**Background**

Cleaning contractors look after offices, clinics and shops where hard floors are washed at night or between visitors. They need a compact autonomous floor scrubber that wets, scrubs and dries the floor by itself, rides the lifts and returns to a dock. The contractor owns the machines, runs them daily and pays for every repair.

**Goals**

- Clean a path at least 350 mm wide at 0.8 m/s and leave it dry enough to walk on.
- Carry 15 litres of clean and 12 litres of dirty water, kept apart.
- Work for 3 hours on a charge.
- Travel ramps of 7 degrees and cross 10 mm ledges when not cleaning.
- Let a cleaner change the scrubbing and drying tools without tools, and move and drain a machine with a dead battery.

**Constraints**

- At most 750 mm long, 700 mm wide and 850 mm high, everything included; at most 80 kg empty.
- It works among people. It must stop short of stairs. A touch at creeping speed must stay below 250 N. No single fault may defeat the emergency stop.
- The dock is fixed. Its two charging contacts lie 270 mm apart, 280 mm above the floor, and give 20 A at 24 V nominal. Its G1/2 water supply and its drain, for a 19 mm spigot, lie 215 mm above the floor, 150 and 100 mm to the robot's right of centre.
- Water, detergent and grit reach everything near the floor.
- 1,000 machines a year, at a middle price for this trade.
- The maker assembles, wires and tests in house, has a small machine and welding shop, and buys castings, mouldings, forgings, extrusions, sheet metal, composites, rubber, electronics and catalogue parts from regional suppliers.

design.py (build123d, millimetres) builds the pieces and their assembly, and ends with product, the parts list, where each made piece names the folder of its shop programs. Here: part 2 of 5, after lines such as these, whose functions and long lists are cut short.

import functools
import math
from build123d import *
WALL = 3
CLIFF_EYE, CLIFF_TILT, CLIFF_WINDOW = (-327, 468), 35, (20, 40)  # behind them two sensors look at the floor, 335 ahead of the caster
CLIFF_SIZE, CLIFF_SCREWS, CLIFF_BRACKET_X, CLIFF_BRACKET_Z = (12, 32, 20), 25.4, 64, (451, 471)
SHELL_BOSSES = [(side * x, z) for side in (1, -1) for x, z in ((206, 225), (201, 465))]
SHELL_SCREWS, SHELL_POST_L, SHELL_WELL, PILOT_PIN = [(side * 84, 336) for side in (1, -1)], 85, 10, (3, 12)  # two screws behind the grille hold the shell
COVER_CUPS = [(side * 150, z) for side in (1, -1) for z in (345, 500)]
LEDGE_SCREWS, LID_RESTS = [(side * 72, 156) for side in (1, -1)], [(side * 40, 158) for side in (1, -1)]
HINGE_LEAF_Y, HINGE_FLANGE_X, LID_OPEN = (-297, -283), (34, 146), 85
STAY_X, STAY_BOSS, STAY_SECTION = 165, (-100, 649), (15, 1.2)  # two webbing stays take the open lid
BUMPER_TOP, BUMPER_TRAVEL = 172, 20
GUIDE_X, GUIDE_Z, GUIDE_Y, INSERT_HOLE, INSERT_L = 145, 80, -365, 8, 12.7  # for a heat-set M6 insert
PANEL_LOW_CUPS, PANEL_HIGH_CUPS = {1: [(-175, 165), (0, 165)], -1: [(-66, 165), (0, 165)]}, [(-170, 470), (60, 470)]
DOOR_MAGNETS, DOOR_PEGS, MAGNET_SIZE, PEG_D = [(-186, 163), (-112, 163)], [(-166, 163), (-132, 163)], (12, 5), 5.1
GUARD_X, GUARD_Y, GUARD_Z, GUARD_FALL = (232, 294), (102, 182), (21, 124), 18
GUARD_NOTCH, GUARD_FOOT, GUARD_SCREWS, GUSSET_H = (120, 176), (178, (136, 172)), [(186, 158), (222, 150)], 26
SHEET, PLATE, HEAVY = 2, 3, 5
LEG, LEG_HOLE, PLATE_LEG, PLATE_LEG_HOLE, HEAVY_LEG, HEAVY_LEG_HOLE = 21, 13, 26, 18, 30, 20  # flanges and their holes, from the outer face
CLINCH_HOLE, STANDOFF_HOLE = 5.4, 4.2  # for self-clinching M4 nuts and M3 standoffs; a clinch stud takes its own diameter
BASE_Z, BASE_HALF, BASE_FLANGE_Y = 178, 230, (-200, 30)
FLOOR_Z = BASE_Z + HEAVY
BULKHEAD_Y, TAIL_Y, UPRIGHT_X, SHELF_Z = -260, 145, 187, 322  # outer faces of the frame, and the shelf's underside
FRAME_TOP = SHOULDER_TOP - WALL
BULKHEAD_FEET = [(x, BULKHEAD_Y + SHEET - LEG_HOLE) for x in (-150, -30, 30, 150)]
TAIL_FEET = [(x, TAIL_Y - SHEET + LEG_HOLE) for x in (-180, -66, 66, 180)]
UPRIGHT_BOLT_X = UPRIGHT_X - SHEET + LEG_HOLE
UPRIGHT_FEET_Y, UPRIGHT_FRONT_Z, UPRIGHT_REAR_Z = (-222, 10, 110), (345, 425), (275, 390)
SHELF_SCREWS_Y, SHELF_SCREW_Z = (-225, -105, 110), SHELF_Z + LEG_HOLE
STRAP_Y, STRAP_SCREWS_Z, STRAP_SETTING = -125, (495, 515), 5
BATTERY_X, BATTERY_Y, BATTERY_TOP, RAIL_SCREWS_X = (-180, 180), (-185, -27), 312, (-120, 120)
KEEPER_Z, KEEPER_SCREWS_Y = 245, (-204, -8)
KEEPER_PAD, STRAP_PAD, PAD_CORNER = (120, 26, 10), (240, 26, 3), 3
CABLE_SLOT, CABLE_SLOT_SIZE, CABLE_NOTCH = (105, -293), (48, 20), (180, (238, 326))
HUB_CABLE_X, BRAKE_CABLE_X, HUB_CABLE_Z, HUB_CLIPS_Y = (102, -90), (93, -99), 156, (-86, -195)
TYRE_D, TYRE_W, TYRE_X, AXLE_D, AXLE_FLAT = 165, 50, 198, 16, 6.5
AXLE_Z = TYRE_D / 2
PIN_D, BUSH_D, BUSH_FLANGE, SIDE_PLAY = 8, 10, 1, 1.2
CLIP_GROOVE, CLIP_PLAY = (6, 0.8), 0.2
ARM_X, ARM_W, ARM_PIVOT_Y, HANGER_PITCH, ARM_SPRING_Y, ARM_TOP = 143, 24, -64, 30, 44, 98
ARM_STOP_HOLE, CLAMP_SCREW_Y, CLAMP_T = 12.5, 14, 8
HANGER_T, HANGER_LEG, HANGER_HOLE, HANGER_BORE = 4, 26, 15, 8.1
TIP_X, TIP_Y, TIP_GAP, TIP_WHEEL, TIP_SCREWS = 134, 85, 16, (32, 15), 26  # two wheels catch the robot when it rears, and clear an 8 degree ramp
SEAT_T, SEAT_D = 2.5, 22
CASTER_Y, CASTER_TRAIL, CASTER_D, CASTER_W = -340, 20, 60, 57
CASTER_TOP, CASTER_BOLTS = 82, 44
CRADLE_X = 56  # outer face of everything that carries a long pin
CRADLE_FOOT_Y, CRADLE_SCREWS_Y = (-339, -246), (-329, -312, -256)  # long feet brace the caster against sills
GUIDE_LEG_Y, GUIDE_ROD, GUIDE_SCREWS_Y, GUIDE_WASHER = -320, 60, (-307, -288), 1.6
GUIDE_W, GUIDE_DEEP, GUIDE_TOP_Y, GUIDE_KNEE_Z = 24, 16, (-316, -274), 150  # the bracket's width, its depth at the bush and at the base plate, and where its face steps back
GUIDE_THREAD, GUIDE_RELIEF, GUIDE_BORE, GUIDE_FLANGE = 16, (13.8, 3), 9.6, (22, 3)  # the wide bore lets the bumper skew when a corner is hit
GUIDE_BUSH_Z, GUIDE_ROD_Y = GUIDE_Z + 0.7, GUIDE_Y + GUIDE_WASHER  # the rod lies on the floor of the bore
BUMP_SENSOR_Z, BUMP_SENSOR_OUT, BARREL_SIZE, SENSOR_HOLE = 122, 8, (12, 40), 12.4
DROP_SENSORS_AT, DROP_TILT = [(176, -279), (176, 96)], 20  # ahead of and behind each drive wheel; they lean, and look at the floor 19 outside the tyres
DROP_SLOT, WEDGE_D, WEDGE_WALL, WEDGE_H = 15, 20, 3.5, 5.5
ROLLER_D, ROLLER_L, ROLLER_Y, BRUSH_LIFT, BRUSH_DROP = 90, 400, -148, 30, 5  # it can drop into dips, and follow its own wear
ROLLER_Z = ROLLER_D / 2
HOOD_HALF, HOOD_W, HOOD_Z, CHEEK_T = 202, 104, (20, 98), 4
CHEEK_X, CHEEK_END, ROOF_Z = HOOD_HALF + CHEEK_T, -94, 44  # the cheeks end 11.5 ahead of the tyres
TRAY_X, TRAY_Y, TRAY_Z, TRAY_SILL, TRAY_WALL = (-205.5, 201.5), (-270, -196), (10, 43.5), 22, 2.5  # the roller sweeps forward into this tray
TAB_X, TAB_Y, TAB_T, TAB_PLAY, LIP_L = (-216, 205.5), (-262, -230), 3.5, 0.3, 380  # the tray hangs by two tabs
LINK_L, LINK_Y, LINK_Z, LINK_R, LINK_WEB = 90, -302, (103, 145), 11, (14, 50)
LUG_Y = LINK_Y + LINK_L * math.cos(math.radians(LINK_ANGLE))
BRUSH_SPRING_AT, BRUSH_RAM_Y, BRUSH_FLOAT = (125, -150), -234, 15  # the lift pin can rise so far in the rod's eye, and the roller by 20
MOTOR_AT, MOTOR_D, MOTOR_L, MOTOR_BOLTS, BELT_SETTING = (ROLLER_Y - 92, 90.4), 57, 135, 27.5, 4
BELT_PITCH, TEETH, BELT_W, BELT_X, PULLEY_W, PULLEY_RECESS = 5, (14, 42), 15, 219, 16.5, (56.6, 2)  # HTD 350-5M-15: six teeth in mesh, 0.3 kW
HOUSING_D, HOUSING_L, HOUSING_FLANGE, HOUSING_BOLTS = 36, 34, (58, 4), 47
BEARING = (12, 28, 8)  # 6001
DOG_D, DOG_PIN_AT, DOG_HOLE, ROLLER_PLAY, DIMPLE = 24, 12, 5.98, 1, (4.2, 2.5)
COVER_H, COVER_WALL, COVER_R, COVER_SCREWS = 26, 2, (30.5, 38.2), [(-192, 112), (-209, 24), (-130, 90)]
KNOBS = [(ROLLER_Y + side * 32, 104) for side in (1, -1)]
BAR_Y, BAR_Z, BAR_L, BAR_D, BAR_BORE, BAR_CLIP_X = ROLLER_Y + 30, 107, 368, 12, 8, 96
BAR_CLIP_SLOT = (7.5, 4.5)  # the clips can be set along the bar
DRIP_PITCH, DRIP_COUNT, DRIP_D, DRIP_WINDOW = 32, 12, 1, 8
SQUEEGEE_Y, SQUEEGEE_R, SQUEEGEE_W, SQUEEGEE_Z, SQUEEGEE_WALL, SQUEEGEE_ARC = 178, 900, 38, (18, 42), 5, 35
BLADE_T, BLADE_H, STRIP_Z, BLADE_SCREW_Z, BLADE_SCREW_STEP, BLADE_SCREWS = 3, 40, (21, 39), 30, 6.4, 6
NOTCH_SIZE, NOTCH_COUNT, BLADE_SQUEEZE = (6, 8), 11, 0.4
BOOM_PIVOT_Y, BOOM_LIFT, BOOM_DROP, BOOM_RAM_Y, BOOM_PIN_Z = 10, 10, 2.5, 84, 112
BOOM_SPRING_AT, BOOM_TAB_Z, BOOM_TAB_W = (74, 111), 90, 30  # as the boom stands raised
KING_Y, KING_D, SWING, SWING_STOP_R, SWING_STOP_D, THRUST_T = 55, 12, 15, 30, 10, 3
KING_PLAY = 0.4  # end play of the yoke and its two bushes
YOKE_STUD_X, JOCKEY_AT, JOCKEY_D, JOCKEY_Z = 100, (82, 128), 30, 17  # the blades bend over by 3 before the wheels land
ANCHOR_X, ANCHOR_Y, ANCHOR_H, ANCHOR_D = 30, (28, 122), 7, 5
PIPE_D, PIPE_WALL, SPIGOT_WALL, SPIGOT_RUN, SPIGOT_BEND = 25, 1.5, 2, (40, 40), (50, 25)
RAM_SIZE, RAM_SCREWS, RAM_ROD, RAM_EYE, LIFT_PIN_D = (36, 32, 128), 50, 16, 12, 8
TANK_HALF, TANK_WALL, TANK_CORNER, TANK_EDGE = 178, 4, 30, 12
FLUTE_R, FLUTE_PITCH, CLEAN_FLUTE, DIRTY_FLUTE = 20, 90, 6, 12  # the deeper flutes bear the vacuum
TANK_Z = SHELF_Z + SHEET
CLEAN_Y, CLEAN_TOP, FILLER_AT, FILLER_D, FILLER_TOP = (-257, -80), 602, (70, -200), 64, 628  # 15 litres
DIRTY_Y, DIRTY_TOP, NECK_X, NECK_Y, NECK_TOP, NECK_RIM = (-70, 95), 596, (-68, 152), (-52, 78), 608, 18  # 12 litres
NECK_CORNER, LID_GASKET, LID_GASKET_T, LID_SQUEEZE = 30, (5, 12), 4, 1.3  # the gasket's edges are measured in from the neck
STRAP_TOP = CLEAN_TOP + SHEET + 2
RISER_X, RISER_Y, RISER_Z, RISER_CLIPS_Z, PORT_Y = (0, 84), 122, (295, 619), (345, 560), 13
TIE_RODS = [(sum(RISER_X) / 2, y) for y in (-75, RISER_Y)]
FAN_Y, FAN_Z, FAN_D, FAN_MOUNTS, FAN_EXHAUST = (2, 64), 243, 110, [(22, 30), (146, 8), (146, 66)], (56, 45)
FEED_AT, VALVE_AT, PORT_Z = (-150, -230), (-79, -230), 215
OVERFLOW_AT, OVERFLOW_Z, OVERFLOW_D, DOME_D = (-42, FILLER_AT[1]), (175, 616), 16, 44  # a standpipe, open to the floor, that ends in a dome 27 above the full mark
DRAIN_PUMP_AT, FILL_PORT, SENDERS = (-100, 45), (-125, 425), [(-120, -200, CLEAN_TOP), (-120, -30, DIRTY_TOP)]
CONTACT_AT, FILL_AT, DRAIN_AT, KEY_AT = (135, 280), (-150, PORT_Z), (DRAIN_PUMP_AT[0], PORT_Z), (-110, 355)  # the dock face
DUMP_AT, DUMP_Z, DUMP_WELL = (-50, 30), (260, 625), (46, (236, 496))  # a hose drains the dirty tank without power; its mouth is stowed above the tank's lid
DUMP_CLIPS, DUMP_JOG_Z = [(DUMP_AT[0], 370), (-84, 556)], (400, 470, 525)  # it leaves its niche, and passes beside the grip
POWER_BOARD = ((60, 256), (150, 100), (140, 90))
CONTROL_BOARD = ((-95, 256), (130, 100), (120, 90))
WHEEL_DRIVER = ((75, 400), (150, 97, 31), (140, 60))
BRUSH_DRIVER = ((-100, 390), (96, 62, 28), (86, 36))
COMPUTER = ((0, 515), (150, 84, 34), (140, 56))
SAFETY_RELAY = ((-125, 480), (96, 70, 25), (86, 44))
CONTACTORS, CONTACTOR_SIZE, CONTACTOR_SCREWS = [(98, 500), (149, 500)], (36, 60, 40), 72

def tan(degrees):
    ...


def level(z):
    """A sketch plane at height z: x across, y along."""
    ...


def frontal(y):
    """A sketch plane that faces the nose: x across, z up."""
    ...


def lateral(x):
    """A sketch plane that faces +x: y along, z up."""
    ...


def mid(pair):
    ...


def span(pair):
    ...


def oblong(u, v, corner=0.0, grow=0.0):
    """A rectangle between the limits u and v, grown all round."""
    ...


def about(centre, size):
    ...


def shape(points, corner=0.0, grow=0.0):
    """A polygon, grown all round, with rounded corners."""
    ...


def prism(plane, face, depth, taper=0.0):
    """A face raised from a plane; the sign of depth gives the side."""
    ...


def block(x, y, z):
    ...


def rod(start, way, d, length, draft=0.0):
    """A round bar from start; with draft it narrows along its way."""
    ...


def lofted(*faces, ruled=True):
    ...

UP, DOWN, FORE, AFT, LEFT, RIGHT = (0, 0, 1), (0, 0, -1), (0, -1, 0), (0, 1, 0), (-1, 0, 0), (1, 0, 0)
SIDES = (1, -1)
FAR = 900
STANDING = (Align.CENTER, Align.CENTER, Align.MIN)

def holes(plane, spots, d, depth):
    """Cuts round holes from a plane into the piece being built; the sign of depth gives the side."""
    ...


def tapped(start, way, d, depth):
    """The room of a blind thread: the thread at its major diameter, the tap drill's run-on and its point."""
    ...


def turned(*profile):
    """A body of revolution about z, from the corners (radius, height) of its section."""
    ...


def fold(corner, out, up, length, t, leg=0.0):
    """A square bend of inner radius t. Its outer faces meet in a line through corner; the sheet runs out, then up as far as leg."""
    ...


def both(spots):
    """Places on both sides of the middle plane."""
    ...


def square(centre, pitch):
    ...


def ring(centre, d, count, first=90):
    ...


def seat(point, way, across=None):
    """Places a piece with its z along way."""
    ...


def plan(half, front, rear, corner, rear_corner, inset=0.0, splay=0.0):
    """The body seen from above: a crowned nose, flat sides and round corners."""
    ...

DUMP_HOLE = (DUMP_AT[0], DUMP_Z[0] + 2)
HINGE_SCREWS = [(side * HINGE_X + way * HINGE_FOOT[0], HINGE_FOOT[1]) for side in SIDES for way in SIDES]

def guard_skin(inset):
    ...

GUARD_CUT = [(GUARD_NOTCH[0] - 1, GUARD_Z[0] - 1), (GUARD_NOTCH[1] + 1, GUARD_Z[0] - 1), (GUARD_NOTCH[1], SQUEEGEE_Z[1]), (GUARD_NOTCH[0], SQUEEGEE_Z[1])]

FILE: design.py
def guard(side):
    (toe, along), sole = GUARD_FOOT, SQUEEGEE_Z[1] + WALL
    with BuildPart() as part:
        add(guard_skin(0))
        add(guard_skin(WALL), mode=Mode.SUBTRACT)
        split(bisect_by=level(GUARD_Z[0]), keep=Keep.TOP)
        # it straddles the squeegee's end, and is screwed down by a foot with two gussets
        extrude(lateral(GUARD_X[0] - 1) * shape(GUARD_CUT), 9, mode=Mode.SUBTRACT)
        with BuildSketch(level(SQUEEGEE_Z[1])):
            add(oblong((toe, GUARD_X[0] + 3), along, 1))
            with Locations(*GUARD_SCREWS):
                Circle(4.5 / 2, mode=Mode.SUBTRACT)
        extrude(amount=WALL)
        wedge = prism(frontal(along[1]), shape([(toe + 2, sole), (GUARD_X[0] + 6, sole), (GUARD_X[0] + 6, sole + GUSSET_H)]), span(along))
        for y in (along[0] + 2, along[1] - 2):
            add((prism(level(sole), oblong((toe, GUARD_X[0] + 8), about(y, 2.2)), GUSSET_H, 0.5) & wedge).cut(guard_skin(WALL / 2)))
        if side < 0:
            mirror(about=Plane.YZ, mode=Mode.REPLACE)
    return part.part


def make_left_guard():
    return guard(1)


def make_right_guard():
    return guard(-1)


# ======== Frame: powder coated steel. The base plate is tapped, and the sheets carry clinch nuts and studs

HANGER_FACES = [(side, ARM_X + way * (ARM_W / 2 + SIDE_PLAY), way, ARM_PIVOT_Y + HANGER_PITCH / 2) for side in SIDES for way in SIDES]
HANGER_FACES += [(side, CRADLE_X - HANGER_T, 1, BOOM_PIVOT_Y - HANGER_PITCH / 2) for side in SIDES]
HANGER_SCREWS = [(side * (x + way * HANGER_HOLE), y + k * HANGER_PITCH / 2) for side, x, way, y in HANGER_FACES for k in SIDES]
CRADLE_SCREWS = both([(CRADLE_X - PLATE + PLATE_LEG_HOLE, y) for y in CRADLE_SCREWS_Y])
GUIDE_BOLTS = both([(GUIDE_X, y) for y in GUIDE_SCREWS_Y])
RAMS_Y = (BRUSH_RAM_Y, BOOM_RAM_Y)
RAM_BOLTS = [(x, y) for y in RAMS_Y for x in about(0, RAM_SCREWS)]
RAIL_FACES = [(BATTERY_Y[0] - 1, -1), (BATTERY_Y[1] + 1, 1)]
RAIL_SCREWS = [(x, y + way * LEG_HOLE) for y, way in RAIL_FACES for x in RAIL_SCREWS_X]
UPRIGHT_FEET = both([(UPRIGHT_BOLT_X, y) for y in UPRIGHT_FEET_Y])
TOP_SEATS = both([(ARM_X, ARM_SPRING_Y), BRUSH_SPRING_AT])
BOOM_SEATS, TIP_BOLTS = both([BOOM_SPRING_AT]), both([(TIP_X - HEAVY_LEG_HOLE, y) for y in about(TIP_Y, TIP_SCREWS)])
DROP_SENSORS = [at for spot in DROP_SENSORS_AT for at in both([spot])]
PUMP_SCREWS = [(FEED_AT[0] + way * 27, FEED_AT[1] - way * 12) for way in SIDES] + [(DRAIN_PUMP_AT[0] + way * 26, DRAIN_PUMP_AT[1] + way * 26) for way in SIDES]
VALVE_SCREWS = [(VALVE_AT[0] + 20, VALVE_AT[1] + way * 9) for way in SIDES]
HUB_CLIPS = [(x, y) for x in HUB_CABLE_X for y in HUB_CLIPS_Y]


def make_base_plate():
    with BuildPart() as base:
        with BuildSketch(level(BASE_Z)):
            add(plan(BASE_HALF - 2 * HEAVY, -361, 172, 138, 70))
            add(oblong((-48, 48), (106, 200), 12), mode=Mode.SUBTRACT)  # way for the suction hose
            with Locations(*both([CABLE_SLOT])):
                SlotOverall(*CABLE_SLOT_SIZE, mode=Mode.SUBTRACT)
            with Locations(*DROP_SENSORS):  # a sensor can lean only along its slot
                SlotOverall(DROP_SLOT, SENSOR_HOLE, mode=Mode.SUBTRACT)
        extrude(amount=HEAVY)
        for side in SIDES:
            add(fold((side * BASE_HALF, mid(BASE_FLANGE_Y), FLOOR_Z), (side, 0, 0), DOWN, span(BASE_FLANGE_Y), HEAVY, HEAVY_LEG))
            holes(lateral(side * BASE_HALF), PANEL_LOW_CUPS[side], 4, -side * HEAVY)
        holes(lateral(-BASE_HALF), DOOR_PEGS, 5.5, HEAVY)
        top = level(BASE_Z)
        holes(top, CRADLE_SCREWS + HANGER_SCREWS + TIP_BOLTS + RAIL_SCREWS + UPRIGHT_FEET + BULKHEAD_FEET + TAIL_FEET + TOP_SEATS + BOOM_SEATS, 5, HEAVY)
        holes(top, FAN_MOUNTS + PUMP_SCREWS + VALVE_SCREWS + HUB_CLIPS, 4, HEAVY)
        holes(top, RAM_BOLTS, 5.5, HEAVY)
        holes(top, GUIDE_BOLTS, 6.6, HEAVY)
        holes(top, [OVERFLOW_AT], OVERFLOW_D + 2, HEAVY)
        holes(top, [(0, y) for y in RAMS_Y], RAM_ROD + 4, HEAVY)
        holes(top, [VALVE_AT], 16, HEAVY)
        holes(top, [FAN_EXHAUST], 34, HEAVY)
    return base.part


def unit_screws(unit):
    return square(unit[0], unit[2])


BOARD_SCREWS = unit_screws(POWER_BOARD) + unit_screws(CONTROL_BOARD)
UNIT_SCREWS = [at for unit in (WHEEL_DRIVER, BRUSH_DRIVER, COMPUTER, SAFETY_RELAY) for at in unit_screws(unit)] + [(x, at) for x, z in CONTACTORS for at in about(z, CONTACTOR_SCREWS)]
CLIFF_STUDS = both([(CLIFF_BRACKET_X - 24, mid(CLIFF_BRACKET_Z))])
FRONT_BOLTS, REAR_BOLTS = (both([(UPRIGHT_BOLT_X, z) for z in heights]) for heights in (UPRIGHT_FRONT_Z, UPRIGHT_REAR_Z))


def outline(half):
    """A symmetric outline from the corners of its right half."""
    return shape(half + [(-u, v) for u, v in reversed(half)])


def make_bulkhead():
    low, high, back = FLOOR_Z + 2 * SHEET, FRAME_TOP - 2 * SHEET, BULKHEAD_Y + SHEET
    notch, (sill, lintel) = CABLE_NOTCH
    with BuildPart() as bulkhead:
        with BuildSketch(frontal(back)):
            add(outline([(215, low), (215, sill), (notch, sill), (notch, lintel), (211, lintel), (205, 485), (150, high)]))
        extrude(amount=SHEET)
        add(fold((0, back, FLOOR_Z), DOWN, FORE, 320, SHEET, LEG))
        for side in SIDES:
            add(fold((side * mid(HINGE_FLANGE_X), back, FRAME_TOP), UP, FORE, span(HINGE_FLANGE_X), SHEET, 33))
        holes(level(FLOOR_Z), BULKHEAD_FEET, 5.5, SHEET)
        holes(level(FRAME_TOP), HINGE_SCREWS, CLINCH_HOLE, -SHEET)
        holes(frontal(back), FRONT_BOLTS, 4.5, SHEET)
        holes(frontal(back), SHELL_BOSSES, PILOT_PIN[0], SHEET)
        holes(frontal(back), UNIT_SCREWS + CLIFF_STUDS + SHELL_SCREWS, 4, SHEET)
        holes(frontal(back), BOARD_SCREWS, STANDOFF_HOLE, SHEET)
    return bulkhead.part


def cliff_spot(along, back):
    """A place (y, z) on a cliff sensor: along its face, and back from it."""
    return tuple(Vector(CLIFF_EYE) + Vector(along, back).rotate(Axis.Z, -CLIFF_TILT))[:2]


CLIFF_HOLES = [(along, CLIFF_SIZE[2] - 3.5) for along in about(0, CLIFF_SCREWS)]


def make_cliff_bracket():
    """Its two arms pass under the computer, and carry the cliff sensors on their outer faces."""
    (low, high), root = CLIFF_BRACKET_Z, BULKHEAD_Y - 2 * SHEET
    arm = [(root, low), (root, high), (-300, high), (-301, high + 10), (-328, high + 25), (-335, high + 17), (-312, low)]
    with BuildPart() as bracket:
        extrude(frontal(BULKHEAD_Y) * oblong(about(0, 2 * CLIFF_BRACKET_X - 4 * SHEET), CLIFF_BRACKET_Z), SHEET)
        for side in SIDES:
            add(fold((side * CLIFF_BRACKET_X, BULKHEAD_Y, mid(CLIFF_BRACKET_Z)), (side, 0, 0), FORE, span(CLIFF_BRACKET_Z), SHEET))
            with BuildSketch(lateral(side * CLIFF_BRACKET_X)) as sketch:
                add(shape(arm))
                fillet([corner for corner in sketch.vertices() if corner.X < root - 1], 3)
            extrude(amount=-side * SHEET)
        holes(frontal(BULKHEAD_Y), CLIFF_STUDS, 4.5, SHEET)
        holes(lateral(-CLIFF_BRACKET_X), [cliff_spot(*at) for at in CLIFF_HOLES], 3, 2 * CLIFF_BRACKET_X)
    return bracket.part


RISER_CLIPS = [(x, z) for x in RISER_X for z in RISER_CLIPS_Z]
CONTACTS = both([CONTACT_AT])


def make_tail_plate():
    low, high, front = FLOOR_Z + 2 * SHEET, FRAME_TOP - 2 * SHEET, TAIL_Y - SHEET
    with BuildPart() as tail:
        with BuildSketch(frontal(TAIL_Y)):
            add(outline([(212, low), (205, 410), (190, 530), (110, high)]))
            add(oblong((-48, 48), (low - 30, 245), 20), mode=Mode.SUBTRACT)  # way for the suction hose
            for across in ((-125, -25), (20, 64)):
                add(oblong(across, (390, 530), 12), mode=Mode.SUBTRACT)
        extrude(amount=SHEET)
        for side in SIDES:
            add(fold((side * 122, front, FLOOR_Z), DOWN, AFT, 136, SHEET, LEG))
        add(fold((0, front, FRAME_TOP), UP, AFT, 180, SHEET, LEG))
        holes(level(FLOOR_Z), TAIL_FEET, 5.5, SHEET)
        holes(level(FRAME_TOP), LEDGE_SCREWS, CLINCH_HOLE, -SHEET)
        face = frontal(TAIL_Y)
        holes(face, COVER_CUPS, CLINCH_HOLE, SHEET)
        holes(face, REAR_BOLTS + RISER_CLIPS, 4.5, SHEET)
        holes(face, CONTACTS, 14.3, SHEET)
        holes(face, [FILL_AT, DRAIN_AT, KEY_AT], 22.4, SHEET)
        holes(face, [DUMP_HOLE], 32, SHEET)
        holes(face, DUMP_CLIPS[:1], 12, SHEET)  # clears the clip's screw
    return tail.part


SHELF_SCREWS, KEEPER_SCREWS = [(y, SHELF_SCREW_Z) for y in SHELF_SCREWS_Y], [(y, KEEPER_Z) for y in KEEPER_SCREWS_Y]
STRAP_SCREWS, STAY_STUDS = [(STRAP_Y, z) for z in STRAP_SCREWS_Z], both([(STAY_X, STRAP_Y)])


def upright(side):
    inner, low = UPRIGHT_X - SHEET, FLOOR_Z + 2 * SHEET
    front, rear = BULKHEAD_Y + SHEET, TAIL_Y - SHEET
    with BuildPart() as part:
        with BuildSketch(lateral(inner)):
            add(oblong((front + 2 * SHEET, rear - 2 * SHEET), (low, STRAP_SCREWS_Z[1] + 14), 5))
            add(oblong((BATTERY_Y[0] - 6, BATTERY_Y[1] + 6), (low - 20, BATTERY_TOP + 5), 5), mode=Mode.SUBTRACT)  # the battery slides out here
            for along, high in (((8, 118), (200, 312)), ((-225, -85), (360, 450)), ((-60, 110), (360, 450))):
                add(oblong(along, high, 12), mode=Mode.SUBTRACT)
            add(oblong((-240, -212), (262, 308), 12), mode=Mode.SUBTRACT)
            with Locations(*STRAP_SCREWS):  # the strap is pressed down onto its tank
                SlotCenterToCenter(STRAP_SETTING, 4.5, rotation=90, mode=Mode.SUBTRACT)
        extrude(amount=SHEET)
        for along in ((-246, -198), (-14, 128)):
            add(fold((inner, mid(along), FLOOR_Z), DOWN, RIGHT, span(along), SHEET, LEG))
        for y, way, heights in ((front, FORE, UPRIGHT_FRONT_Z), (rear, AFT, UPRIGHT_REAR_Z)):
            add(fold((inner, y, mid(heights)), way, RIGHT, span(heights) + 24, SHEET, LEG))
            holes(frontal(y), [(UPRIGHT_BOLT_X, z) for z in heights], CLINCH_HOLE, way[1] * SHEET)
        holes(level(FLOOR_Z), [(UPRIGHT_BOLT_X, y) for y in UPRIGHT_FEET_Y], 5.5, SHEET)
        holes(lateral(inner), SHELF_SCREWS, 4.5, SHEET)
        holes(lateral(inner), PANEL_HIGH_CUPS + KEEPER_SCREWS, CLINCH_HOLE, SHEET)
        if side < 0:
            mirror(about=Plane.YZ, mode=Mode.REPLACE)
    return part.part


def make_left_upright():
    return upright(1)


def make_right_upright():
    return upright(-1)


def make_shelf():
    half, along = UPRIGHT_X - SHEET, (BULKHEAD_Y + SHEET + 1, TAIL_Y - SHEET - 1)
    with BuildPart() as shelf:
        extrude(level(SHELF_Z) * oblong((-half, half), along, 0, -2 * SHEET), SHEET)
        for side in SIDES:
            add(fold((side * half, mid(along), SHELF_Z), (side, 0, 0), UP, span(along) - 20, SHEET, LEG))
            holes(lateral(side * half), SHELF_SCREWS, CLINCH_HOLE, -side * SHEET)
        for y, way in zip(along, (FORE, AFT)):
            add(fold((0, y, TANK_Z), way, DOWN, 2 * half - 20, SHEET, 16))
        holes(level(SHELF_Z), [FEED_AT, DRAIN_PUMP_AT, DUMP_AT, OVERFLOW_AT], 36, SHEET)
        holes(level(SHELF_Z), [(x, RISER_Y) for x in RISER_X], PIPE_D + 2, SHEET)
        holes(level(SHELF_Z), TIE_RODS, 6.6, SHEET)
    return shelf.part


def make_tank_strap():
    half = UPRIGHT_X - SHEET
    with BuildPart() as strap:
        extrude(level(STRAP_TOP) * oblong(about(0, 2 * half - 4 * SHEET), about(STRAP_Y, 30)), -SHEET)
        holes(level(STRAP_TOP), STAY_STUDS, 4, -SHEET)
        for side in SIDES:
            add(fold((side * half, STRAP_Y, STRAP_TOP), (side, 0, 0), DOWN, 30, SHEET, STRAP_TOP - STRAP_SCREWS_Z[0] + 10))
            holes(lateral(side * half), STRAP_SCREWS, CLINCH_HOLE, -side * SHEET)
    return strap.part


def pad(long, wide, thick):
    with BuildPart() as part:
        extrude(oblong(about(0, long), about(0, wide), PAD_CORNER), thick)
    return part.part


def make_strap_pad():
    return pad(*STRAP_PAD)


def make_battery_rail():
    with BuildPart() as rail:
        extrude(frontal(SHEET) * oblong(about(0, 340), (2 * SHEET, 30), 3), SHEET)
        for x in RAIL_SCREWS_X:
            add(fold((x, 0, 0), DOWN, AFT, 70, SHEET, LEG))
        holes(level(0), [(x, LEG_HOLE) for x in RAIL_SCREWS_X], 5.5, SHEET)
    return rail.part


def make_keeper():
    with BuildPart() as keeper:
        extrude(oblong(about(0, span(KEEPER_SCREWS_Y) + 18), about(0, 30), 6), PLATE)
        holes(level(0), [(x, 0) for x in about(0, span(KEEPER_SCREWS_Y))], 4.5, PLATE)
    return keeper.part


def make_keeper_pad():
    return pad(*KEEPER_PAD)


# ======== Running gear, but for the caster's wheels


def make_hanger():
    """Its origin lies under the base plate, in the face that looks at the arm."""
    width, drop = HANGER_PITCH + 24, BASE_Z - AXLE_Z
    with BuildPart() as hanger:
        with BuildSketch(lateral(0)) as leg:
            add(oblong(about(0, width), (-drop - 12, -2 * HANGER_T)))
            fillet(leg.vertices().group_by(Axis.Y)[0], 11)
        extrude(amount=HANGER_T)
        add(fold((0, 0, 0), UP, RIGHT, width, HANGER_T, HANGER_LEG))
        holes(lateral(0), [(y, -drop) for y in about(0, HANGER_PITCH)], HANGER_BORE, HANGER_T)
        holes(level(0), [(HANGER_HOLE, y) for y in about(0, HANGER_PITCH)], 5.5, -HANGER_T)
    return hanger.part


TIP_Z = TIP_GAP + TIP_WHEEL[0] / 2


def make_tip_leg():
    """Its origin lies under the base plate, in the face that looks at its wheel."""
    width, drop = TIP_SCREWS + 20, BASE_Z - TIP_Z
    with BuildPart() as leg:
        with BuildSketch(lateral(0)) as side:
            add(outline([(11, -drop - 11), (width / 2, -HEAVY_LEG), (width / 2, -2 * HEAVY)]))
            fillet(side.vertices().group_by(Axis.Y)[0], 10)
        extrude(amount=-HEAVY)
        add(fold((0, 0, 0), UP, LEFT, width, HEAVY, HEAVY_LEG))
        holes(lateral(0), [(0, -drop)], 6, -HEAVY)
        holes(level(0), [(-HEAVY_LEG_HOLE, y) for y in about(0, TIP_SCREWS)], 5.5, -HEAVY)
    return leg.part


ARM_EDGES = (ARM_TOP - AXLE_Z, 0.3 - AXLE_FLAT)
ARM_STOP_AT = (ARM_PIVOT_Y + HANGER_PITCH, (PIN_D - ARM_STOP_HOLE) / 2)  # the stop pin's play in this hole is the wheel's travel
ARM_THREADS = [((x, ARM_EDGES[1], 0), AFT, 6, 14) for x in about(0, 2 * CLAMP_SCREW_Y)] + [((ARM_SPRING_Y, ARM_EDGES[0], 0), FORE, 5, 10)]


def make_wheel_arm():
    """Drawn flat about the axle: x runs along the robot, y up."""
    top, clamp = ARM_EDGES
    with BuildPart() as arm:
        with BuildSketch() as side:
            Polygon((ARM_PIVOT_Y - 13, -12), (-30, -12), (-24, clamp), (ARM_SPRING_Y + 16, clamp), (ARM_SPRING_Y + 16, top), (ARM_PIVOT_Y - 13, top), align=None)
            fillet(side.vertices().group_by(Axis.X)[0], 10)
            fillet(side.vertices().group_by(Axis.X)[-1], 3)
            fillet(side.vertices().sort_by_distance((-24, clamp, 0))[0], 5.5)
            Circle(AXLE_D / 2, mode=Mode.SUBTRACT)
            add(oblong(about(0, AXLE_D), (-20, 0)), mode=Mode.SUBTRACT)
        extrude(amount=ARM_W / 2, both=True)
        holes(level(-ARM_W / 2), [(ARM_PIVOT_Y, 0)], BUSH_D, ARM_W)
        holes(level(-ARM_W / 2), [ARM_STOP_AT], ARM_STOP_HOLE, ARM_W)
        add([tapped(*thread) for thread in ARM_THREADS], mode=Mode.SUBTRACT)
    return arm.part


def make_axle_clamp():
    with BuildPart() as clamp:
        extrude(oblong(about(0, ARM_W), about(0, 2 * CLAMP_SCREW_Y + 14), 3), -CLAMP_T)
        holes(level(0), [(0, y) for y in about(0, 2 * CLAMP_SCREW_Y)], 6.6, -CLAMP_T)
    return clamp.part

def pivot_pin(grip):
    """Ground bar with a groove for an E-clip DIN 6799 6 at each end; z = 0 is its middle."""
    r, end = PIN_D / 2, grip / 2 + 3.5
    with BuildPart() as pin:
        with BuildSketch(Plane.XZ):
            add(shape([(0, -end), (r - 0.8, -end), (r, 0.8 - end), (r, end - 0.8), (r - 0.8, end), (0, end)]))
            for side in SIDES:
                add(oblong((CLIP_GROOVE[0] / 2, r), (side * (grip / 2 + CLIP_PLAY), side * (grip / 2 + CLIP_PLAY + CLIP_GROOVE[1]))), mode=Mode.SUBTRACT)
        revolve(axis=Axis.Z)
    return pin.part


ARM_GRIP = ARM_W + 2 * (SIDE_PLAY + HANGER_T)


def make_arm_pin():
    return pivot_pin(ARM_GRIP)


def make_link_pin():
    return pivot_pin(2 * CRADLE_X)


def make_spring_seat():
    with BuildPart() as part:
        with BuildSketch(Plane.XZ):
            r = SEAT_D / 2
            add(shape([(2.75, 0), (15, 0), (15, SEAT_T), (r, SEAT_T), (r - 0.2, 10), (r - 1, 12), (r - 2.2, 12), (r - 2.4, SEAT_T), (2.75, SEAT_T)]))
        revolve(axis=Axis.Z)
    return part.part


def coil(wire, outer, length):
    with BuildPart() as spring:
        Cylinder(outer / 2, length, align=STANDING)
        Hole(outer / 2 - wire)
    return spring.part


# Springs: wire, outer diameter, fitted length, free length, active coils
WHEEL_SPRING = (3.5, 30, BASE_Z - ARM_TOP - 2 * SEAT_T, 99, 8)
BRUSH_SPRING = (2, 27, BASE_Z - HOOD_Z[1] - BRUSH_LIFT - 2 * SEAT_T, 108, 9)  # with the deck's weight, 130 N on the floor
BOOM_SPRING = (2, 27, BASE_Z - BOOM_TAB_Z - 2 * SEAT_T, 131, 9)  # with the squeegee's weight, 45 N on the blades
BUMPER_SPRING = (2, 20, round(GUIDE_LEG_Y - GUIDE_FLANGE[1] - GUIDE_ROD_Y, 1), 42.4, 5)
CENTRING_SPRING = (1.8, 11, span(ANCHOR_Y) - ANCHOR_D, 79, 33)


def make_wheel_spring():
    return coil(*WHEEL_SPRING[:3])


def make_brush_spring():
    return coil(*BRUSH_SPRING[:3])


def make_boom_spring():
    return coil(*BOOM_SPRING[:3])


def make_bumper_spring():
    return coil(*BUMPER_SPRING[:3])


def make_centring_spring():
    return coil(*CENTRING_SPRING[:3])


CASTER_SCREWS = square((0, CASTER_Y), (CASTER_BOLTS, CASTER_BOLTS))


def make_cradle():
    """Carries the caster, and the front pivots of the brush links."""
    inner, floor_y, top_y = CRADLE_X - PLATE, (CASTER_Y - 29, LINK_Y + 14), CRADLE_FOOT_Y
    low, high = CASTER_TOP + 2 * PLATE, BASE_Z - 2 * PLATE
    cheek = [(floor_y[0], low), (floor_y[1], low), (top_y[1], high - 6), (top_y[1], high), (top_y[0], high), (top_y[0], 140), (floor_y[0] + 14, low + 8), (floor_y[0], low + 4)]
    with BuildPart() as cradle:
        extrude(level(CASTER_TOP) * oblong(about(0, 2 * CRADLE_X - 4 * PLATE), floor_y), PLATE)
        holes(level(CASTER_TOP), CASTER_SCREWS, 6.6, PLATE)
        for side in SIDES:
            add(fold((side * CRADLE_X, mid(floor_y), CASTER_TOP), (side, 0, 0), UP, span(floor_y), PLATE))
            add(prism(lateral(side * inner), shape(cheek), side * PLATE))
            add(fold((side * inner, mid(top_y), BASE_Z), UP, (side, 0, 0), span(top_y), PLATE, PLATE_LEG))
        holes(lateral(-CRADLE_X), [(LINK_Y, z) for z in LINK_Z], PIN_D + 0.2, 2 * CRADLE_X)
        holes(level(BASE_Z), CRADLE_SCREWS, 5.5, -PLATE)
    return cradle.part


GUIDE_HIGH = BASE_Z - GUIDE_BUSH_Z
GUIDE_PORTS = [((0, 0, 0), AFT, GUIDE_THREAD, GUIDE_DEEP), ((BUMP_SENSOR_Z - GUIDE_BUSH_Z, 0, 0), AFT, BARREL_SIZE[0], 32)]  # threaded right through
GUIDE_THREADS = [((GUIDE_HIGH, y - GUIDE_LEG_Y, 0), LEFT, 6, 13) for y in GUIDE_SCREWS_Y]


def make_guide_bracket():
    """A solid gusset under the base plate that carries a guide bush and a bumper switch. Drawn flat about the bush's seat: x runs up, y backward."""
    (front, rear), foot, waist = (y - GUIDE_LEG_Y for y in GUIDE_TOP_Y), -GUIDE_W / 2 - 2, (GUIDE_W / 2, GUIDE_DEEP)
    with BuildPart() as bracket:
        with BuildSketch() as side:
            Polygon((foot, 0), (GUIDE_KNEE_Z - GUIDE_BUSH_Z, 0), (GUIDE_HIGH, front), (GUIDE_HIGH, rear), (GUIDE_HIGH - 8, rear), waist, (foot, GUIDE_DEEP), align=None)
            fillet(side.vertices().group_by(Axis.X)[0], 3)
            fillet(side.vertices().sort_by_distance((*waist, 0))[0], 20)
        extrude(amount=GUIDE_W / 2, both=True)
        add([rod(*port) for port in GUIDE_PORTS] + [tapped(*thread) for thread in GUIDE_THREADS], mode=Mode.SUBTRACT)
    return bracket.part


GUIDE_TAIL = GUIDE_ROD_Y + GUIDE_ROD - GUIDE_LEG_Y


def make_guide_bush():
    """Its nose stops the bumper, and its tail, threaded M16 x 1.5, the guide rod's head; the flange's back is at z = 0."""
    nose, r, bore, (flange_d, flange_t) = GUIDE_LEG_Y - GUIDE_ROD_Y - BUMPER_TRAVEL, GUIDE_THREAD / 2, GUIDE_BORE / 2, GUIDE_FLANGE
    root, relief = GUIDE_RELIEF[0] / 2, GUIDE_RELIEF[1]
    with BuildPart() as bush:
        with BuildSketch(Plane.XZ):
            add(shape([(bore, -nose), (6.5, -nose), (6.5, -flange_t), (flange_d / 2, -flange_t), (flange_d / 2, 0), (root, 0), (root, relief), (r, relief), (r, GUIDE_TAIL - 1), (r - 1, GUIDE_TAIL), (bore, GUIDE_TAIL)]))
        revolve(axis=Axis.Z)
    return bush.part


def make_sensor_wedge():
    """A mitred ring between a leaning sensor's nut and the base plate; z = 0 is the middle of its slanted face."""
    with BuildPart() as wedge:
        with BuildSketch(level(WEDGE_H)):
            Circle(WEDGE_D / 2)
            Circle(WEDGE_D / 2 - WEDGE_WALL, mode=Mode.SUBTRACT)
        extrude(amount=-WEDGE_D)
        split(bisect_by=Plane(Rot(0, DROP_TILT, 0)), keep=Keep.TOP)
    return wedge.part


# ======== Brush deck: a welded stainless hood on four links

ROLLER_AT = (ROLLER_Y, ROLLER_Z)
HOUSING_SCREWS = ring(ROLLER_AT, HOUSING_BOLTS, 3)
MOTOR_SCREWS = square(MOTOR_AT, (MOTOR_BOLTS, MOTOR_BOLTS))
BAR_CLIPS, DRIP_X = both([(BAR_CLIP_X, BAR_Y)]), [(k - (DRIP_COUNT - 1) / 2) * DRIP_PITCH for k in range(DRIP_COUNT)]
HOOD_Y = about(ROLLER_Y, HOOD_W)
LINK_HALF, BOOM_HALF = CRADLE_X - PLATE - SIDE_PLAY, CRADLE_X - HANGER_T - SIDE_PLAY


def make_link():
    """Two link arms and the web that ties them; its origin is the front pivot."""
    top = LINK_R + 2 * PLATE
    with BuildPart() as link:
        extrude(level(top - PLATE) * oblong(about(0, 2 * LINK_HALF - 4 * PLATE), LINK_WEB), PLATE)
        for side in SIDES:
            add(fold((side * LINK_HALF, mid(LINK_WEB), top), (side, 0, 0), DOWN, span(LINK_WEB), PLATE))
            with BuildSketch(lateral(side * LINK_HALF)), Locations((LINK_L / 2, 0)):
                SlotCenterToCenter(LINK_L, 2 * LINK_R)
                with Locations((BRUSH_RAM_Y - LINK_Y - LINK_L / 2 + 1, 0)):
                    SlotCenterToCenter(4, LIFT_PIN_D + 0.2, mode=Mode.SUBTRACT)
            extrude(amount=-side * PLATE)
        holes(lateral(-LINK_HALF), [(0, 0), (LINK_L, 0)], BUSH_D, 2 * LINK_HALF)
    return link.part


def make_hood():
    """Its front wall runs on forward as the roof of the debris tray."""
    (low, top), (front, rear) = HOOD_Z, HOOD_Y
    with BuildPart() as hood:
        extrude(level(top) * oblong(about(0, 2 * HOOD_HALF), about(ROLLER_Y, HOOD_W - 4 * SHEET)), -SHEET)
        add(fold((0, rear, top), AFT, DOWN, 2 * HOOD_HALF, SHEET, top - low))
        add(fold((0, front, top), FORE, DOWN, 2 * HOOD_HALF, SHEET, top - ROOF_Z - 2 * SHEET))
        add(fold((0, front + SHEET, ROOF_Z), DOWN, FORE, 2 * HOOD_HALF, SHEET, front + SHEET - TRAY_Y[0]))
        holes(level(top), [(x, BAR_Y) for x in DRIP_X], DRIP_WINDOW, -SHEET)
        with BuildSketch(level(top)), Locations(*BAR_CLIPS):
            SlotOverall(*BAR_CLIP_SLOT)
        extrude(amount=-SHEET, mode=Mode.SUBTRACT)
        holes(level(top), both([BRUSH_SPRING_AT]), 5, -SHEET)
    return hood.part


def tray_skin(inset):
    return lofted(*(level(z) * oblong(TRAY_X, TRAY_Y, 5, -inset - draft) for z, draft in ((TRAY_Z[0] + inset, 0.6), (TRAY_Z[1] + 1, 0))))


def tray_mouth(depth):
    half = LIP_L / 2 + 2
    return prism(frontal(TRAY_Y[1] - 2 * TRAY_WALL), outline([(half, TRAY_SILL), (half + 1, TRAY_Z[1] + 1)]), -depth)


def make_debris_tray():
    """The water drains through its floor; it slides out sideways when the retainer is off."""
    with BuildPart() as tray:
        add(tray_skin(0))
        extrude(level(TRAY_Z[1]) * oblong(TAB_X, TAB_Y, 2), -TAB_T, taper=1)
        add(tray_skin(TRAY_WALL), mode=Mode.SUBTRACT)
        split(bisect_by=level(TRAY_Z[1]), keep=Keep.BOTTOM)
        add(tray_mouth(10), mode=Mode.SUBTRACT)
        holes(level(TRAY_Z[0]), [(x, mid(TRAY_Y)) for x in DRIP_X], 3, TRAY_WALL)
    return tray.part


def tab_slot():
    return oblong(TAB_Y, (TRAY_Z[1] - TAB_T, TRAY_Z[1]), 0, TAB_PLAY)


def make_lug():
    front, top = HOOD_Y[0], HOOD_Z[1]
    pivots = [(LUG_Y, z - BRUSH_LIFT / 2) for z in LINK_Z]
    nose, foot, head = LUG_Y - LINK_R, pivots[0][1] - LINK_R - 6, pivots[1][1] + LINK_R
    with BuildPart() as lug:
        with BuildSketch() as side:
            Polygon((nose, foot), (front, foot), (front, top), (front + 44, top), (front + 44, top + 6), (front, head), (nose, head), align=None)
            fillet(side.vertices().group_by(Axis.X)[0], 8)
        extrude(amount=PLATE)
        holes(level(0), pivots, PIN_D + 0.2, PLATE)
    return lug.part


def make_drive_cheek():
    with BuildPart() as cheek:
        with BuildSketch():
            add(shape([(TRAY_Y[0] - 2, 30), (-222, 12), (CHEEK_END, 12), (CHEEK_END, 121), (TRAY_Y[0] - 2, 121)], 6))
            with Locations(ROLLER_AT):  # shuts the belt cover's back
                Circle(COVER_R[1])
            add(tab_slot(), mode=Mode.SUBTRACT)
            add(oblong((MOTOR_AT[0] - 26, MOTOR_AT[0]), about(MOTOR_AT[1], 10), 4), mode=Mode.SUBTRACT)  # way in for the motor's shaft
            with Locations(MOTOR_AT):  # slots tension the belt
                SlotCenterToCenter(BELT_SETTING, 25.3, mode=Mode.SUBTRACT)
            with Locations(*MOTOR_SCREWS):
                SlotCenterToCenter(BELT_SETTING, 4.4, mode=Mode.SUBTRACT)
        extrude(amount=CHEEK_T)
        holes(level(0), [ROLLER_AT], HOUSING_D + 0.3, CHEEK_T)
        holes(level(0), HOUSING_SCREWS + COVER_SCREWS, 4, CHEEK_T)
    return cheek.part


def make_idler_cheek():
    with BuildPart() as cheek:
        with BuildSketch():
            add(oblong((HOOD_Y[0] - 5, CHEEK_END), (HOOD_Z[0], KNOBS[0][1] + 12), 6))
            with Locations(ROLLER_AT):  # roller and tray slide out here
                Circle(ROLLER_D / 2 + 2, mode=Mode.SUBTRACT)
            add(oblong((-FAR, ROLLER_Y), (0, ROLLER_Z)), mode=Mode.SUBTRACT)
        extrude(amount=CHEEK_T)
        holes(level(0), KNOBS, 6, CHEEK_T)
    return cheek.part


def make_retainer():
    """Carries the roller's idle end and the tray. With the deck lifted by 10 its arm passes under the bumper."""
    (front, rear), nose, top, arm = HOOD_Y, TRAY_Y[0] - 2, KNOBS[0][1] + 12, ROOF_Z + 6
    with BuildPart() as retainer:
        with BuildSketch():
            add(shape([(nose, 30), (front, HOOD_Z[0]), (rear, HOOD_Z[0]), (rear, top), (front, top), (front, arm), (nose, arm)], 6))
            add(tab_slot(), mode=Mode.SUBTRACT)
        extrude(amount=PLATE)
        holes(level(0), KNOBS + [ROLLER_AT], 6.6, PLATE)
    return retainer.part


HOUSING_X = CHEEK_X + HOUSING_FLANGE[1]
SEAL_W = 7
SPACER_L, END_FLOAT = 10, 0.1
INNER_BEARING_X = HOUSING_X - 2 * BEARING[2] - SPACER_L
SPINDLE_X = (INNER_BEARING_X - 36, BELT_X + 8)
DIMPLE_AT = (0, -BEARING[0] / 2, BELT_X - SPINDLE_X[0])


def make_bearing_housing():
    """Two 6001 bearings slide into H7 seats, one on each side of a shoulder, and a lip seal faces the roller; its outer face is at z = 0."""
    r, seat_r, (flange_d, flange_t), inner = HOUSING_D / 2, BEARING[1] / 2 + 0.005, HOUSING_FLANGE, BEARING[2] + SPACER_L - END_FLOAT
    outside = [(flange_d / 2, 0), (flange_d / 2, flange_t), (r, flange_t), (r, HOUSING_L - 0.8), (r - 0.8, HOUSING_L)]
    inside = [(seat_r + 0.5, HOUSING_L), (seat_r, HOUSING_L - 0.5), (seat_r, inner), (12.5, inner), (12.5, BEARING[2]), (seat_r, BEARING[2]), (seat_r, 0.5), (seat_r + 0.5, 0)]
    with BuildPart() as housing:
        revolve(Plane.XZ * shape(outside + inside), Axis.Z)
        holes(level(0), ring((0, 0), HOUSING_BOLTS, 3), 4.5, flange_t)
    return housing.part


def make_spindle():
    """The head takes the roller's socket, and its cross pin drives the slots; the bearing seats are k5. The head's face is at z = 0."""
    shoulder, end, r = INNER_BEARING_X - SPINDLE_X[0], span(SPINDLE_X), (BEARING[0] + 0.005) / 2
    with BuildPart() as spindle:
        revolve(Plane.XZ * shape([(0, 0), (DOG_D / 2 - 1, 0), (DOG_D / 2, 1), (DOG_D / 2, shoulder - 10), (7.5, shoulder - 10), (7.5, shoulder - 0.5), (7, shoulder), (r, shoulder), (r, end - 0.8), (r - 0.8, end), (0, end)]), Axis.Z)
        add(rod((0, -DOG_D / 2, DOG_PIN_AT), AFT, DOG_HOLE, DOG_D), mode=Mode.SUBTRACT)
        d, depth = DIMPLE  # for the pulley's set screw
        add(seat(DIMPLE_AT, AFT) * turned((0, -1), (d / 2, -1), (d / 2, depth - d / 2 / tan(59)), (0, depth)), mode=Mode.SUBTRACT)
    return spindle.part


IDLER_SEAT = 14  # from the retainer to the idler's bearing


def make_idler_sleeve():
    r, end = BEARING[0] / 2, IDLER_SEAT + BEARING[2] - 0.2
    with BuildPart() as sleeve:
        revolve(Plane.XZ * shape([(3.3, 0), (8.5, 0), (8.5, IDLER_SEAT), (r, IDLER_SEAT), (r, end - 0.5), (r - 0.5, end), (3.3, end)]), Axis.Z)
    return sleeve.part


def make_idler_hub():
    """Plugs into the roller's idle end; z = 0 is the roller's end face."""
    floor, seat_r = IDLER_SEAT + BEARING[2] - (CHEEK_X - ROLLER_L / 2), BEARING[1] / 2 - 0.01
    with BuildPart() as hub:
        revolve(Plane.XZ * shape([(seat_r + 0.6, -3), (24, -3), (24, 0), (20, 0), (20, 20), (18.5, 22), (12, 22), (12, floor), (seat_r, floor), (seat_r, -2.4)]), Axis.Z)
    return hub.part


PULLEY_R = [teeth * BELT_PITCH / math.tau - 0.57 for teeth in TEETH]


def belt_outline(small, large):
    """The outline round two circles on the motor's and the roller's axes."""
    with BuildSketch() as sketch:
        centres = Vector(MOTOR_AT), Vector(ROLLER_AT)
        way = (centres[1] - centres[0]).normalized()
        turn = math.degrees(math.acos((small - large) / (centres[1] - centres[0]).length))
        ends = [[c + way.rotate(Axis.Z, side * turn) * r for side in SIDES] for c, r in zip(centres, (small, large))]
        with BuildLine():
            ThreePointArc(ends[0][0], centres[0] - way * small, ends[0][1])
            Line(ends[0][1], ends[1][1])
            ThreePointArc(ends[1][1], centres[1] + way * large, ends[1][0])
            Line(ends[1][0], ends[0][0])
        make_face()
    return sketch.sketch.face()


def belt_cover_skin(inset):
    with BuildPart() as skin:
        add(lofted(*(level(z) * belt_outline(*(r - draft - inset for r in COVER_R)) for z, draft in ((-1, 0), (COVER_H - inset, 0.7)))))
        fillet(skin.edges().group_by(Axis.Z)[-1], 1.5 * COVER_WALL - inset)
    return skin.part


def make_belt_cover():
    with BuildPart() as cover:
        add(belt_cover_skin(0))
        with BuildSketch():
            for spot in COVER_SCREWS:
                inward = (Vector(mid((MOTOR_AT[0], ROLLER_Y)), mid((MOTOR_AT[1], ROLLER_Z))) if spot[0] < ROLLER_Y else Vector(ROLLER_AT)) - Vector(spot)
                SlotCenterPoint(Vector(spot) + inward.normalized() * 9, spot, 11)
        extrude(amount=2.5)
        add(belt_cover_skin(COVER_WALL), mode=Mode.SUBTRACT)
        split(bisect_by=level(0), keep=Keep.TOP)
        holes(level(0), COVER_SCREWS, 4.5, 2.5)
    return cover.part


def make_water_bar():
    """A drilled pipe along z that drips toward -y; it pulls out of its clips for cleaning."""
    with BuildPart() as bar:
        Cylinder(BAR_D / 2, BAR_L)
        Hole(BAR_BORE / 2)
        holes(frontal(0), [(0, z) for z in DRIP_X], DRIP_D, BAR_D)
    return bar.part


# ======== Squeegee, but for its guards

SQUEEGEE_CENTRE = (0, SQUEEGEE_Y - SQUEEGEE_R)
BLADE_ANGLES = [(k - (BLADE_SCREWS - 1) / 2) * BLADE_SCREW_STEP for k in range(BLADE_SCREWS)]
YOKE_STUDS = both([(YOKE_STUD_X, SQUEEGEE_CENTRE[1] + math.sqrt(SQUEEGEE_R**2 - YOKE_STUD_X**2))])
YOKE_TOP = SQUEEGEE_Z[1] + PLATE
BOOM_Z = YOKE_TOP + THRUST_T
FACE = SQUEEGEE_W / 2
STRIP_FACE = FACE + BLADE_T - BLADE_SQUEEZE


def radial(angle):
    """Places a piece on the squeegee's middle line, at an angle from its middle; y points backward."""
    return Pos(SQUEEGEE_CENTRE) * Rot(0, 0, angle) * Pos(0, SQUEEGEE_R)


def swept(section):
    """A section (backward, up) run along the squeegee's curve."""
    with BuildPart() as part:
        revolve(radial(-SQUEEGEE_ARC / 2) * (lateral(0) * section), Axis((*SQUEEGEE_CENTRE, 0), UP), SQUEEGEE_ARC)
    return part.part


def squeegee_section():
    (low, top), inner = SQUEEGEE_Z, FACE - SQUEEGEE_WALL
    return [(-FACE, low), (-inner, low), (-inner, top - SQUEEGEE_WALL), (inner, top - SQUEEGEE_WALL), (inner, low), (FACE, low), (FACE, top), (-FACE, top)]


def blade_holes(d):
    add([radial(angle) * rod((0, -30, BLADE_SCREW_Z), AFT, d, 60) for angle in BLADE_ANGLES], mode=Mode.SUBTRACT)


def make_squeegee_body():
    with BuildPart() as body:
        add(swept(shape(squeegee_section())))
        blade_holes(4)
        top = level(SQUEEGEE_Z[1])
        holes(top, YOKE_STUDS, 6, -SQUEEGEE_WALL)
        holes(top, both(GUARD_SCREWS), 4, -SQUEEGEE_WALL)
        holes(top, [(0, SQUEEGEE_Y)], PIPE_D, -SQUEEGEE_WALL)
    return body.part


def squeegee_strip(way, within, thickness, heights, notched=False):
    with BuildPart() as strip:
        add(swept(oblong((way * within, way * (within + thickness)), heights)))
        blade_holes(4.5)
        if notched:
            for k in range(NOTCH_COUNT):
                angle = (k - (NOTCH_COUNT - 1) / 2) * SQUEEGEE_ARC / (NOTCH_COUNT + 1)
                add(radial(angle) * block(about(0, NOTCH_SIZE[0]), (-30, 0), (-1, NOTCH_SIZE[1])), mode=Mode.SUBTRACT)
    return strip.part


def make_front_blade():
    return squeegee_strip(-1, FACE, BLADE_T, (0, BLADE_H), notched=True)


def make_rear_blade():
    return squeegee_strip(1, FACE, BLADE_T, (0, BLADE_H))


def make_front_strip():
    return squeegee_strip(-1, STRIP_FACE, SHEET, STRIP_Z)


def make_rear_strip():
    return squeegee_strip(1, STRIP_FACE, SHEET, STRIP_Z)


PLUG_T = 5  # the plugs end 4 above the blades' edges, so that the support wheels land first
PLUG_HALF = [(FACE, 4), (FACE, SQUEEGEE_Z[0]), (FACE - SQUEEGEE_WALL, SQUEEGEE_Z[0]), (FACE - SQUEEGEE_WALL, SQUEEGEE_Z[1] - SQUEEGEE_WALL)]


def make_end_plug():
    with BuildPart() as plug:
        extrude(outline(PLUG_HALF), PLUG_T)
    return plug.part


def course(corners, radius):
    """A path through corners, each rounded."""
    with BuildLine() as path:
        FilletPolyline(*corners, radius=radius) if len(corners) > 2 else Line(*corners)
    return path.wire()


def pipe(corners, radius, outer, bore):
    path = course(corners, radius)
    with BuildPart() as part:
        with BuildSketch(Plane(corners[0], z_dir=Vector(corners[1]) - Vector(corners[0]))):
            Circle(outer / 2)
            Circle(bore / 2, mode=Mode.SUBTRACT)
        sweep(path=path)
    return part.part


SPIGOT_FOOT = Vector(0, SQUEEGEE_Y, SQUEEGEE_Z[1] - SQUEEGEE_WALL)
SPIGOT_WAY = Vector(UP).rotate(Axis.X, SPIGOT_BEND[1])
SPIGOT_KNEE = SPIGOT_FOOT + Vector(UP) * (SPIGOT_RUN[0] + SPIGOT_BEND[0] * tan(SPIGOT_BEND[1] / 2))
SPIGOT_END = SPIGOT_KNEE + SPIGOT_WAY * (SPIGOT_RUN[1] + SPIGOT_BEND[0] * tan(SPIGOT_BEND[1] / 2))


def make_spigot():
    return pipe([SPIGOT_FOOT, SPIGOT_KNEE, SPIGOT_END], SPIGOT_BEND[0], PIPE_D, PIPE_D - 2 * SPIGOT_WALL)


def make_yoke():
    """Swings on the king pin, and carries the two support wheels. A squeegee that snags slides out of its open slots."""
    tip, arc = YOKE_STUDS[0], SWING - math.degrees(0.1 / SWING_STOP_R)
    half = [(22, KING_Y - 41), (40, KING_Y - 15), (52, JOCKEY_AT[1] - 26), (JOCKEY_AT[0] + 14, JOCKEY_AT[1] - 14), (tip[0] + 14, tip[1] - 18), (tip[0] + 14, tip[1] + 14), (30, SQUEEGEE_Y + 21)]
    with BuildPart() as yoke:
        with BuildSketch(level(SQUEEGEE_Z[1])) as sketch:
            add(outline(half))
            fillet(sketch.vertices(), 8)
            SlotArc(Edge.make_circle(SWING_STOP_R, Plane((0, KING_Y, 0)), 270 - arc, 270 + arc), SWING_STOP_D + 0.2, mode=Mode.SUBTRACT)
            for (x, y), width in [(stud, 6.6) for stud in YOKE_STUDS] + [((0, SQUEEGEE_Y), PIPE_D + 8)]:
                with Locations((x, y + 20)):
                    SlotCenterToCenter(40, width, rotation=90, mode=Mode.SUBTRACT)
        extrude(amount=PLATE)
        face = level(SQUEEGEE_Z[1])
        holes(face, [(0, KING_Y)], KING_D + 6.2, PLATE)
        holes(face, both([JOCKEY_AT]), 9, PLATE)
        holes(face, both([(ANCHOR_X, ANCHOR_Y[1])]), 3, PLATE)
    return yoke.part


TILTED = Pos(0, BOOM_PIVOT_Y, AXLE_Z) * Rot(BOOM_LIFT, 0, 0) * Pos(0, -BOOM_PIVOT_Y, -AXLE_Z)


def make_boom():
    """Trails from two hangers. Springs press on its tabs; the lift pin bears on the top of its windows, so that the squeegee can ride up."""
    floor_y, low, window, lowered = (KING_Y - 41, KING_Y + 28), BOOM_Z + 2 * PLATE, BOOM_PIN_Z + LIFT_PIN_D / 2, TILTED.inverse()
    (seat_x, seat_y), knee, inner = BOOM_SPRING_AT, BOOM_TAB_Z + PLATE, BOOM_HALF - PLATE
    front, rear = about(seat_y, BOOM_TAB_W)
    heel = [tuple((lowered * Pos(0, y, z)).position)[1:] for y, z in ((front - 4, knee), (rear, knee), (rear, knee + 9))]
    cheek = [(floor_y[0], low), (floor_y[1], low), *heel, (BOOM_RAM_Y + 22, window + 9), (BOOM_RAM_Y - 16, window + 9), (BOOM_PIVOT_Y - 12, AXLE_Z + 10), (BOOM_PIVOT_Y - 12, AXLE_Z - 10)]
    with BuildPart() as boom:
        extrude(level(BOOM_Z) * oblong(about(0, 2 * BOOM_HALF - 4 * PLATE), floor_y), PLATE)
        for side in SIDES:
            add(fold((side * BOOM_HALF, mid(floor_y), BOOM_Z), (side, 0, 0), UP, span(floor_y), PLATE))
            add(prism(lateral(side * BOOM_HALF), shape(cheek), -side * PLATE))
            add(lowered * fold((side * inner, seat_y, BOOM_TAB_Z - PLATE), DOWN, (side, 0, 0), BOOM_TAB_W, PLATE, seat_x + BOOM_TAB_W / 2 - inner))
        extrude(lateral(0) * oblong((BOOM_RAM_Y - 7, BOOM_RAM_Y + 14), (window - 28, window), 3), BOOM_HALF, both=True, mode=Mode.SUBTRACT)
        holes(lateral(-BOOM_HALF), [(BOOM_PIVOT_Y, AXLE_Z)], BUSH_D, 2 * BOOM_HALF)
        holes(level(BOOM_Z), [(0, KING_Y), (0, KING_Y - SWING_STOP_R)], 8.2, PLATE)
        holes(level(BOOM_Z), both([(ANCHOR_X, ANCHOR_Y[0])]), 3, PLATE)
        holes(Plane(lowered * Pos(0, 0, BOOM_TAB_Z)), BOOM_SEATS, 5, -PLATE)
    return boom.part


def make_thrust_bush():
    bore = KING_D / 2 + 0.1
    with BuildPart() as bush:
        revolve(Plane.XZ * shape([(bore, 0), (22, 0), (22, THRUST_T), (KING_D / 2 + 3, THRUST_T), (KING_D / 2 + 3, THRUST_T + 1.3), (bore, THRUST_T + 1.3)]), Axis.Z)
    return bush.part


KING_SHANK, KING_THREAD, KING_RELIEF = PLATE + 2 * THRUST_T + KING_PLAY, 15, (6.2, 2.5)


def make_king_pin():
    """Its shoulder is drawn against the boom, at z = 0, by an M8 nut."""
    r, root, relief = KING_D / 2, KING_RELIEF[0] / 2, KING_RELIEF[1]
    head = [(0, -KING_SHANK - 4), (15, -KING_SHANK - 4), (15, -KING_SHANK), (r, -KING_SHANK), (r, 0)]
    with BuildPart() as pin:
        revolve(Plane.XZ * shape(head + [(root, 0), (root, relief), (4, relief), (4, KING_THREAD - 0.9), (root, KING_THREAD), (0, KING_THREAD)]), Axis.Z)
    return pin.part


# ======== Tanks and ducts


def tank_body(along, top, flute, inset):
    """A box with round corners, and three upright flutes that stiffen each wide face."""
    with BuildPart() as body:
        extrude(level(TANK_Z + inset) * oblong(about(0, 2 * TANK_HALF), along, TANK_CORNER, -inset), top - TANK_Z - 2 * inset)
        fillet(body.edges().group_by(Axis.Z)[0] + body.edges().group_by(Axis.Z)[-1], TANK_EDGE - inset)
        for x in (-FLUTE_PITCH, 0, FLUTE_PITCH):
            for y, way in zip(along, (-1, 1)):
                add(seat((x, y + way * (FLUTE_R - flute), mid((TANK_Z, top))), UP, (0, way, 0)) * capsule(FLUTE_R + inset, top - TANK_Z - 90), mode=Mode.SUBTRACT)
        walls = body.faces().filter_by(Plane.XZ)
        fillet([edge for wall in walls for rim in wall.inner_wires() for edge in rim.edges()], 8 - inset)
    return body.part


def capsule(radius, length):
    with BuildPart() as part:
        with BuildSketch(Plane.XZ):
            SlotCenterToCenter(length, 2 * radius, rotation=90)
            split(bisect_by=Plane.YZ)
        revolve(axis=Axis.Z)
    return part.part


def necked_tank(along, top, flute, necks, neck_top, inset):
    with BuildPart() as skin:
        add(tank_body(along, top, flute, inset))
        for neck in necks:
            extrude(level(top - 10) * neck, neck_top - top + 10 - inset)
        fillet(skin.edges().group_by(Axis.Z)[-1], 6 - inset)
        roof = skin.faces().filter_by(Plane.XY).group_by(Axis.Z)[-2][0]
        fillet([edge for foot in roof.inner_wires() for edge in foot.edges()], 2 + inset)
    return skin.part


def clean_tank_skin(inset):
    necks = [Pos(at) * Face(Wire.make_circle(d / 2 - inset)) for at, d in ((FILLER_AT, FILLER_D), (OVERFLOW_AT, DOME_D))]
    return necked_tank(CLEAN_Y, CLEAN_TOP, CLEAN_FLUTE, necks, FILLER_TOP, inset)


FILLER_BORE, FEED_PORT, BUSHED_PORT, DRAIN_PORT = 44, 16, 20, 25


def make_clean_tank():
    with BuildPart() as tank:
        add(clean_tank_skin(0))
        add(clean_tank_skin(TANK_WALL), mode=Mode.SUBTRACT)
        holes(level(FILLER_TOP), [FILLER_AT], FILLER_BORE, -TANK_WALL)
        holes(level(CLEAN_TOP), [SENDERS[0][:2]], BUSHED_PORT, -TANK_WALL)
        holes(level(TANK_Z), [FEED_AT], FEED_PORT, TANK_WALL)
        holes(level(TANK_Z), [OVERFLOW_AT], BUSHED_PORT, TANK_WALL)
        holes(lateral(-TANK_HALF), [FILL_PORT], BUSHED_PORT, 2 * TANK_WALL)
    return tank.part


def recovery_tank_skin(inset):
    return necked_tank(DIRTY_Y, DIRTY_TOP, DIRTY_FLUTE, [oblong(NECK_X, NECK_Y, NECK_CORNER, -inset)], NECK_TOP, inset)


def make_recovery_tank():
    with BuildPart() as tank:
        add(recovery_tank_skin(0))
        add(recovery_tank_skin(TANK_WALL), mode=Mode.SUBTRACT)
        extrude(level(NECK_TOP) * oblong(NECK_X, NECK_Y, NECK_CORNER, -NECK_RIM), -TANK_WALL, mode=Mode.SUBTRACT)
        holes(level(DIRTY_TOP), [SENDERS[1][:2]], BUSHED_PORT, -TANK_WALL)
        holes(level(TANK_Z), [DRAIN_PUMP_AT, DUMP_AT], DRAIN_PORT, TANK_WALL)
    return tank.part
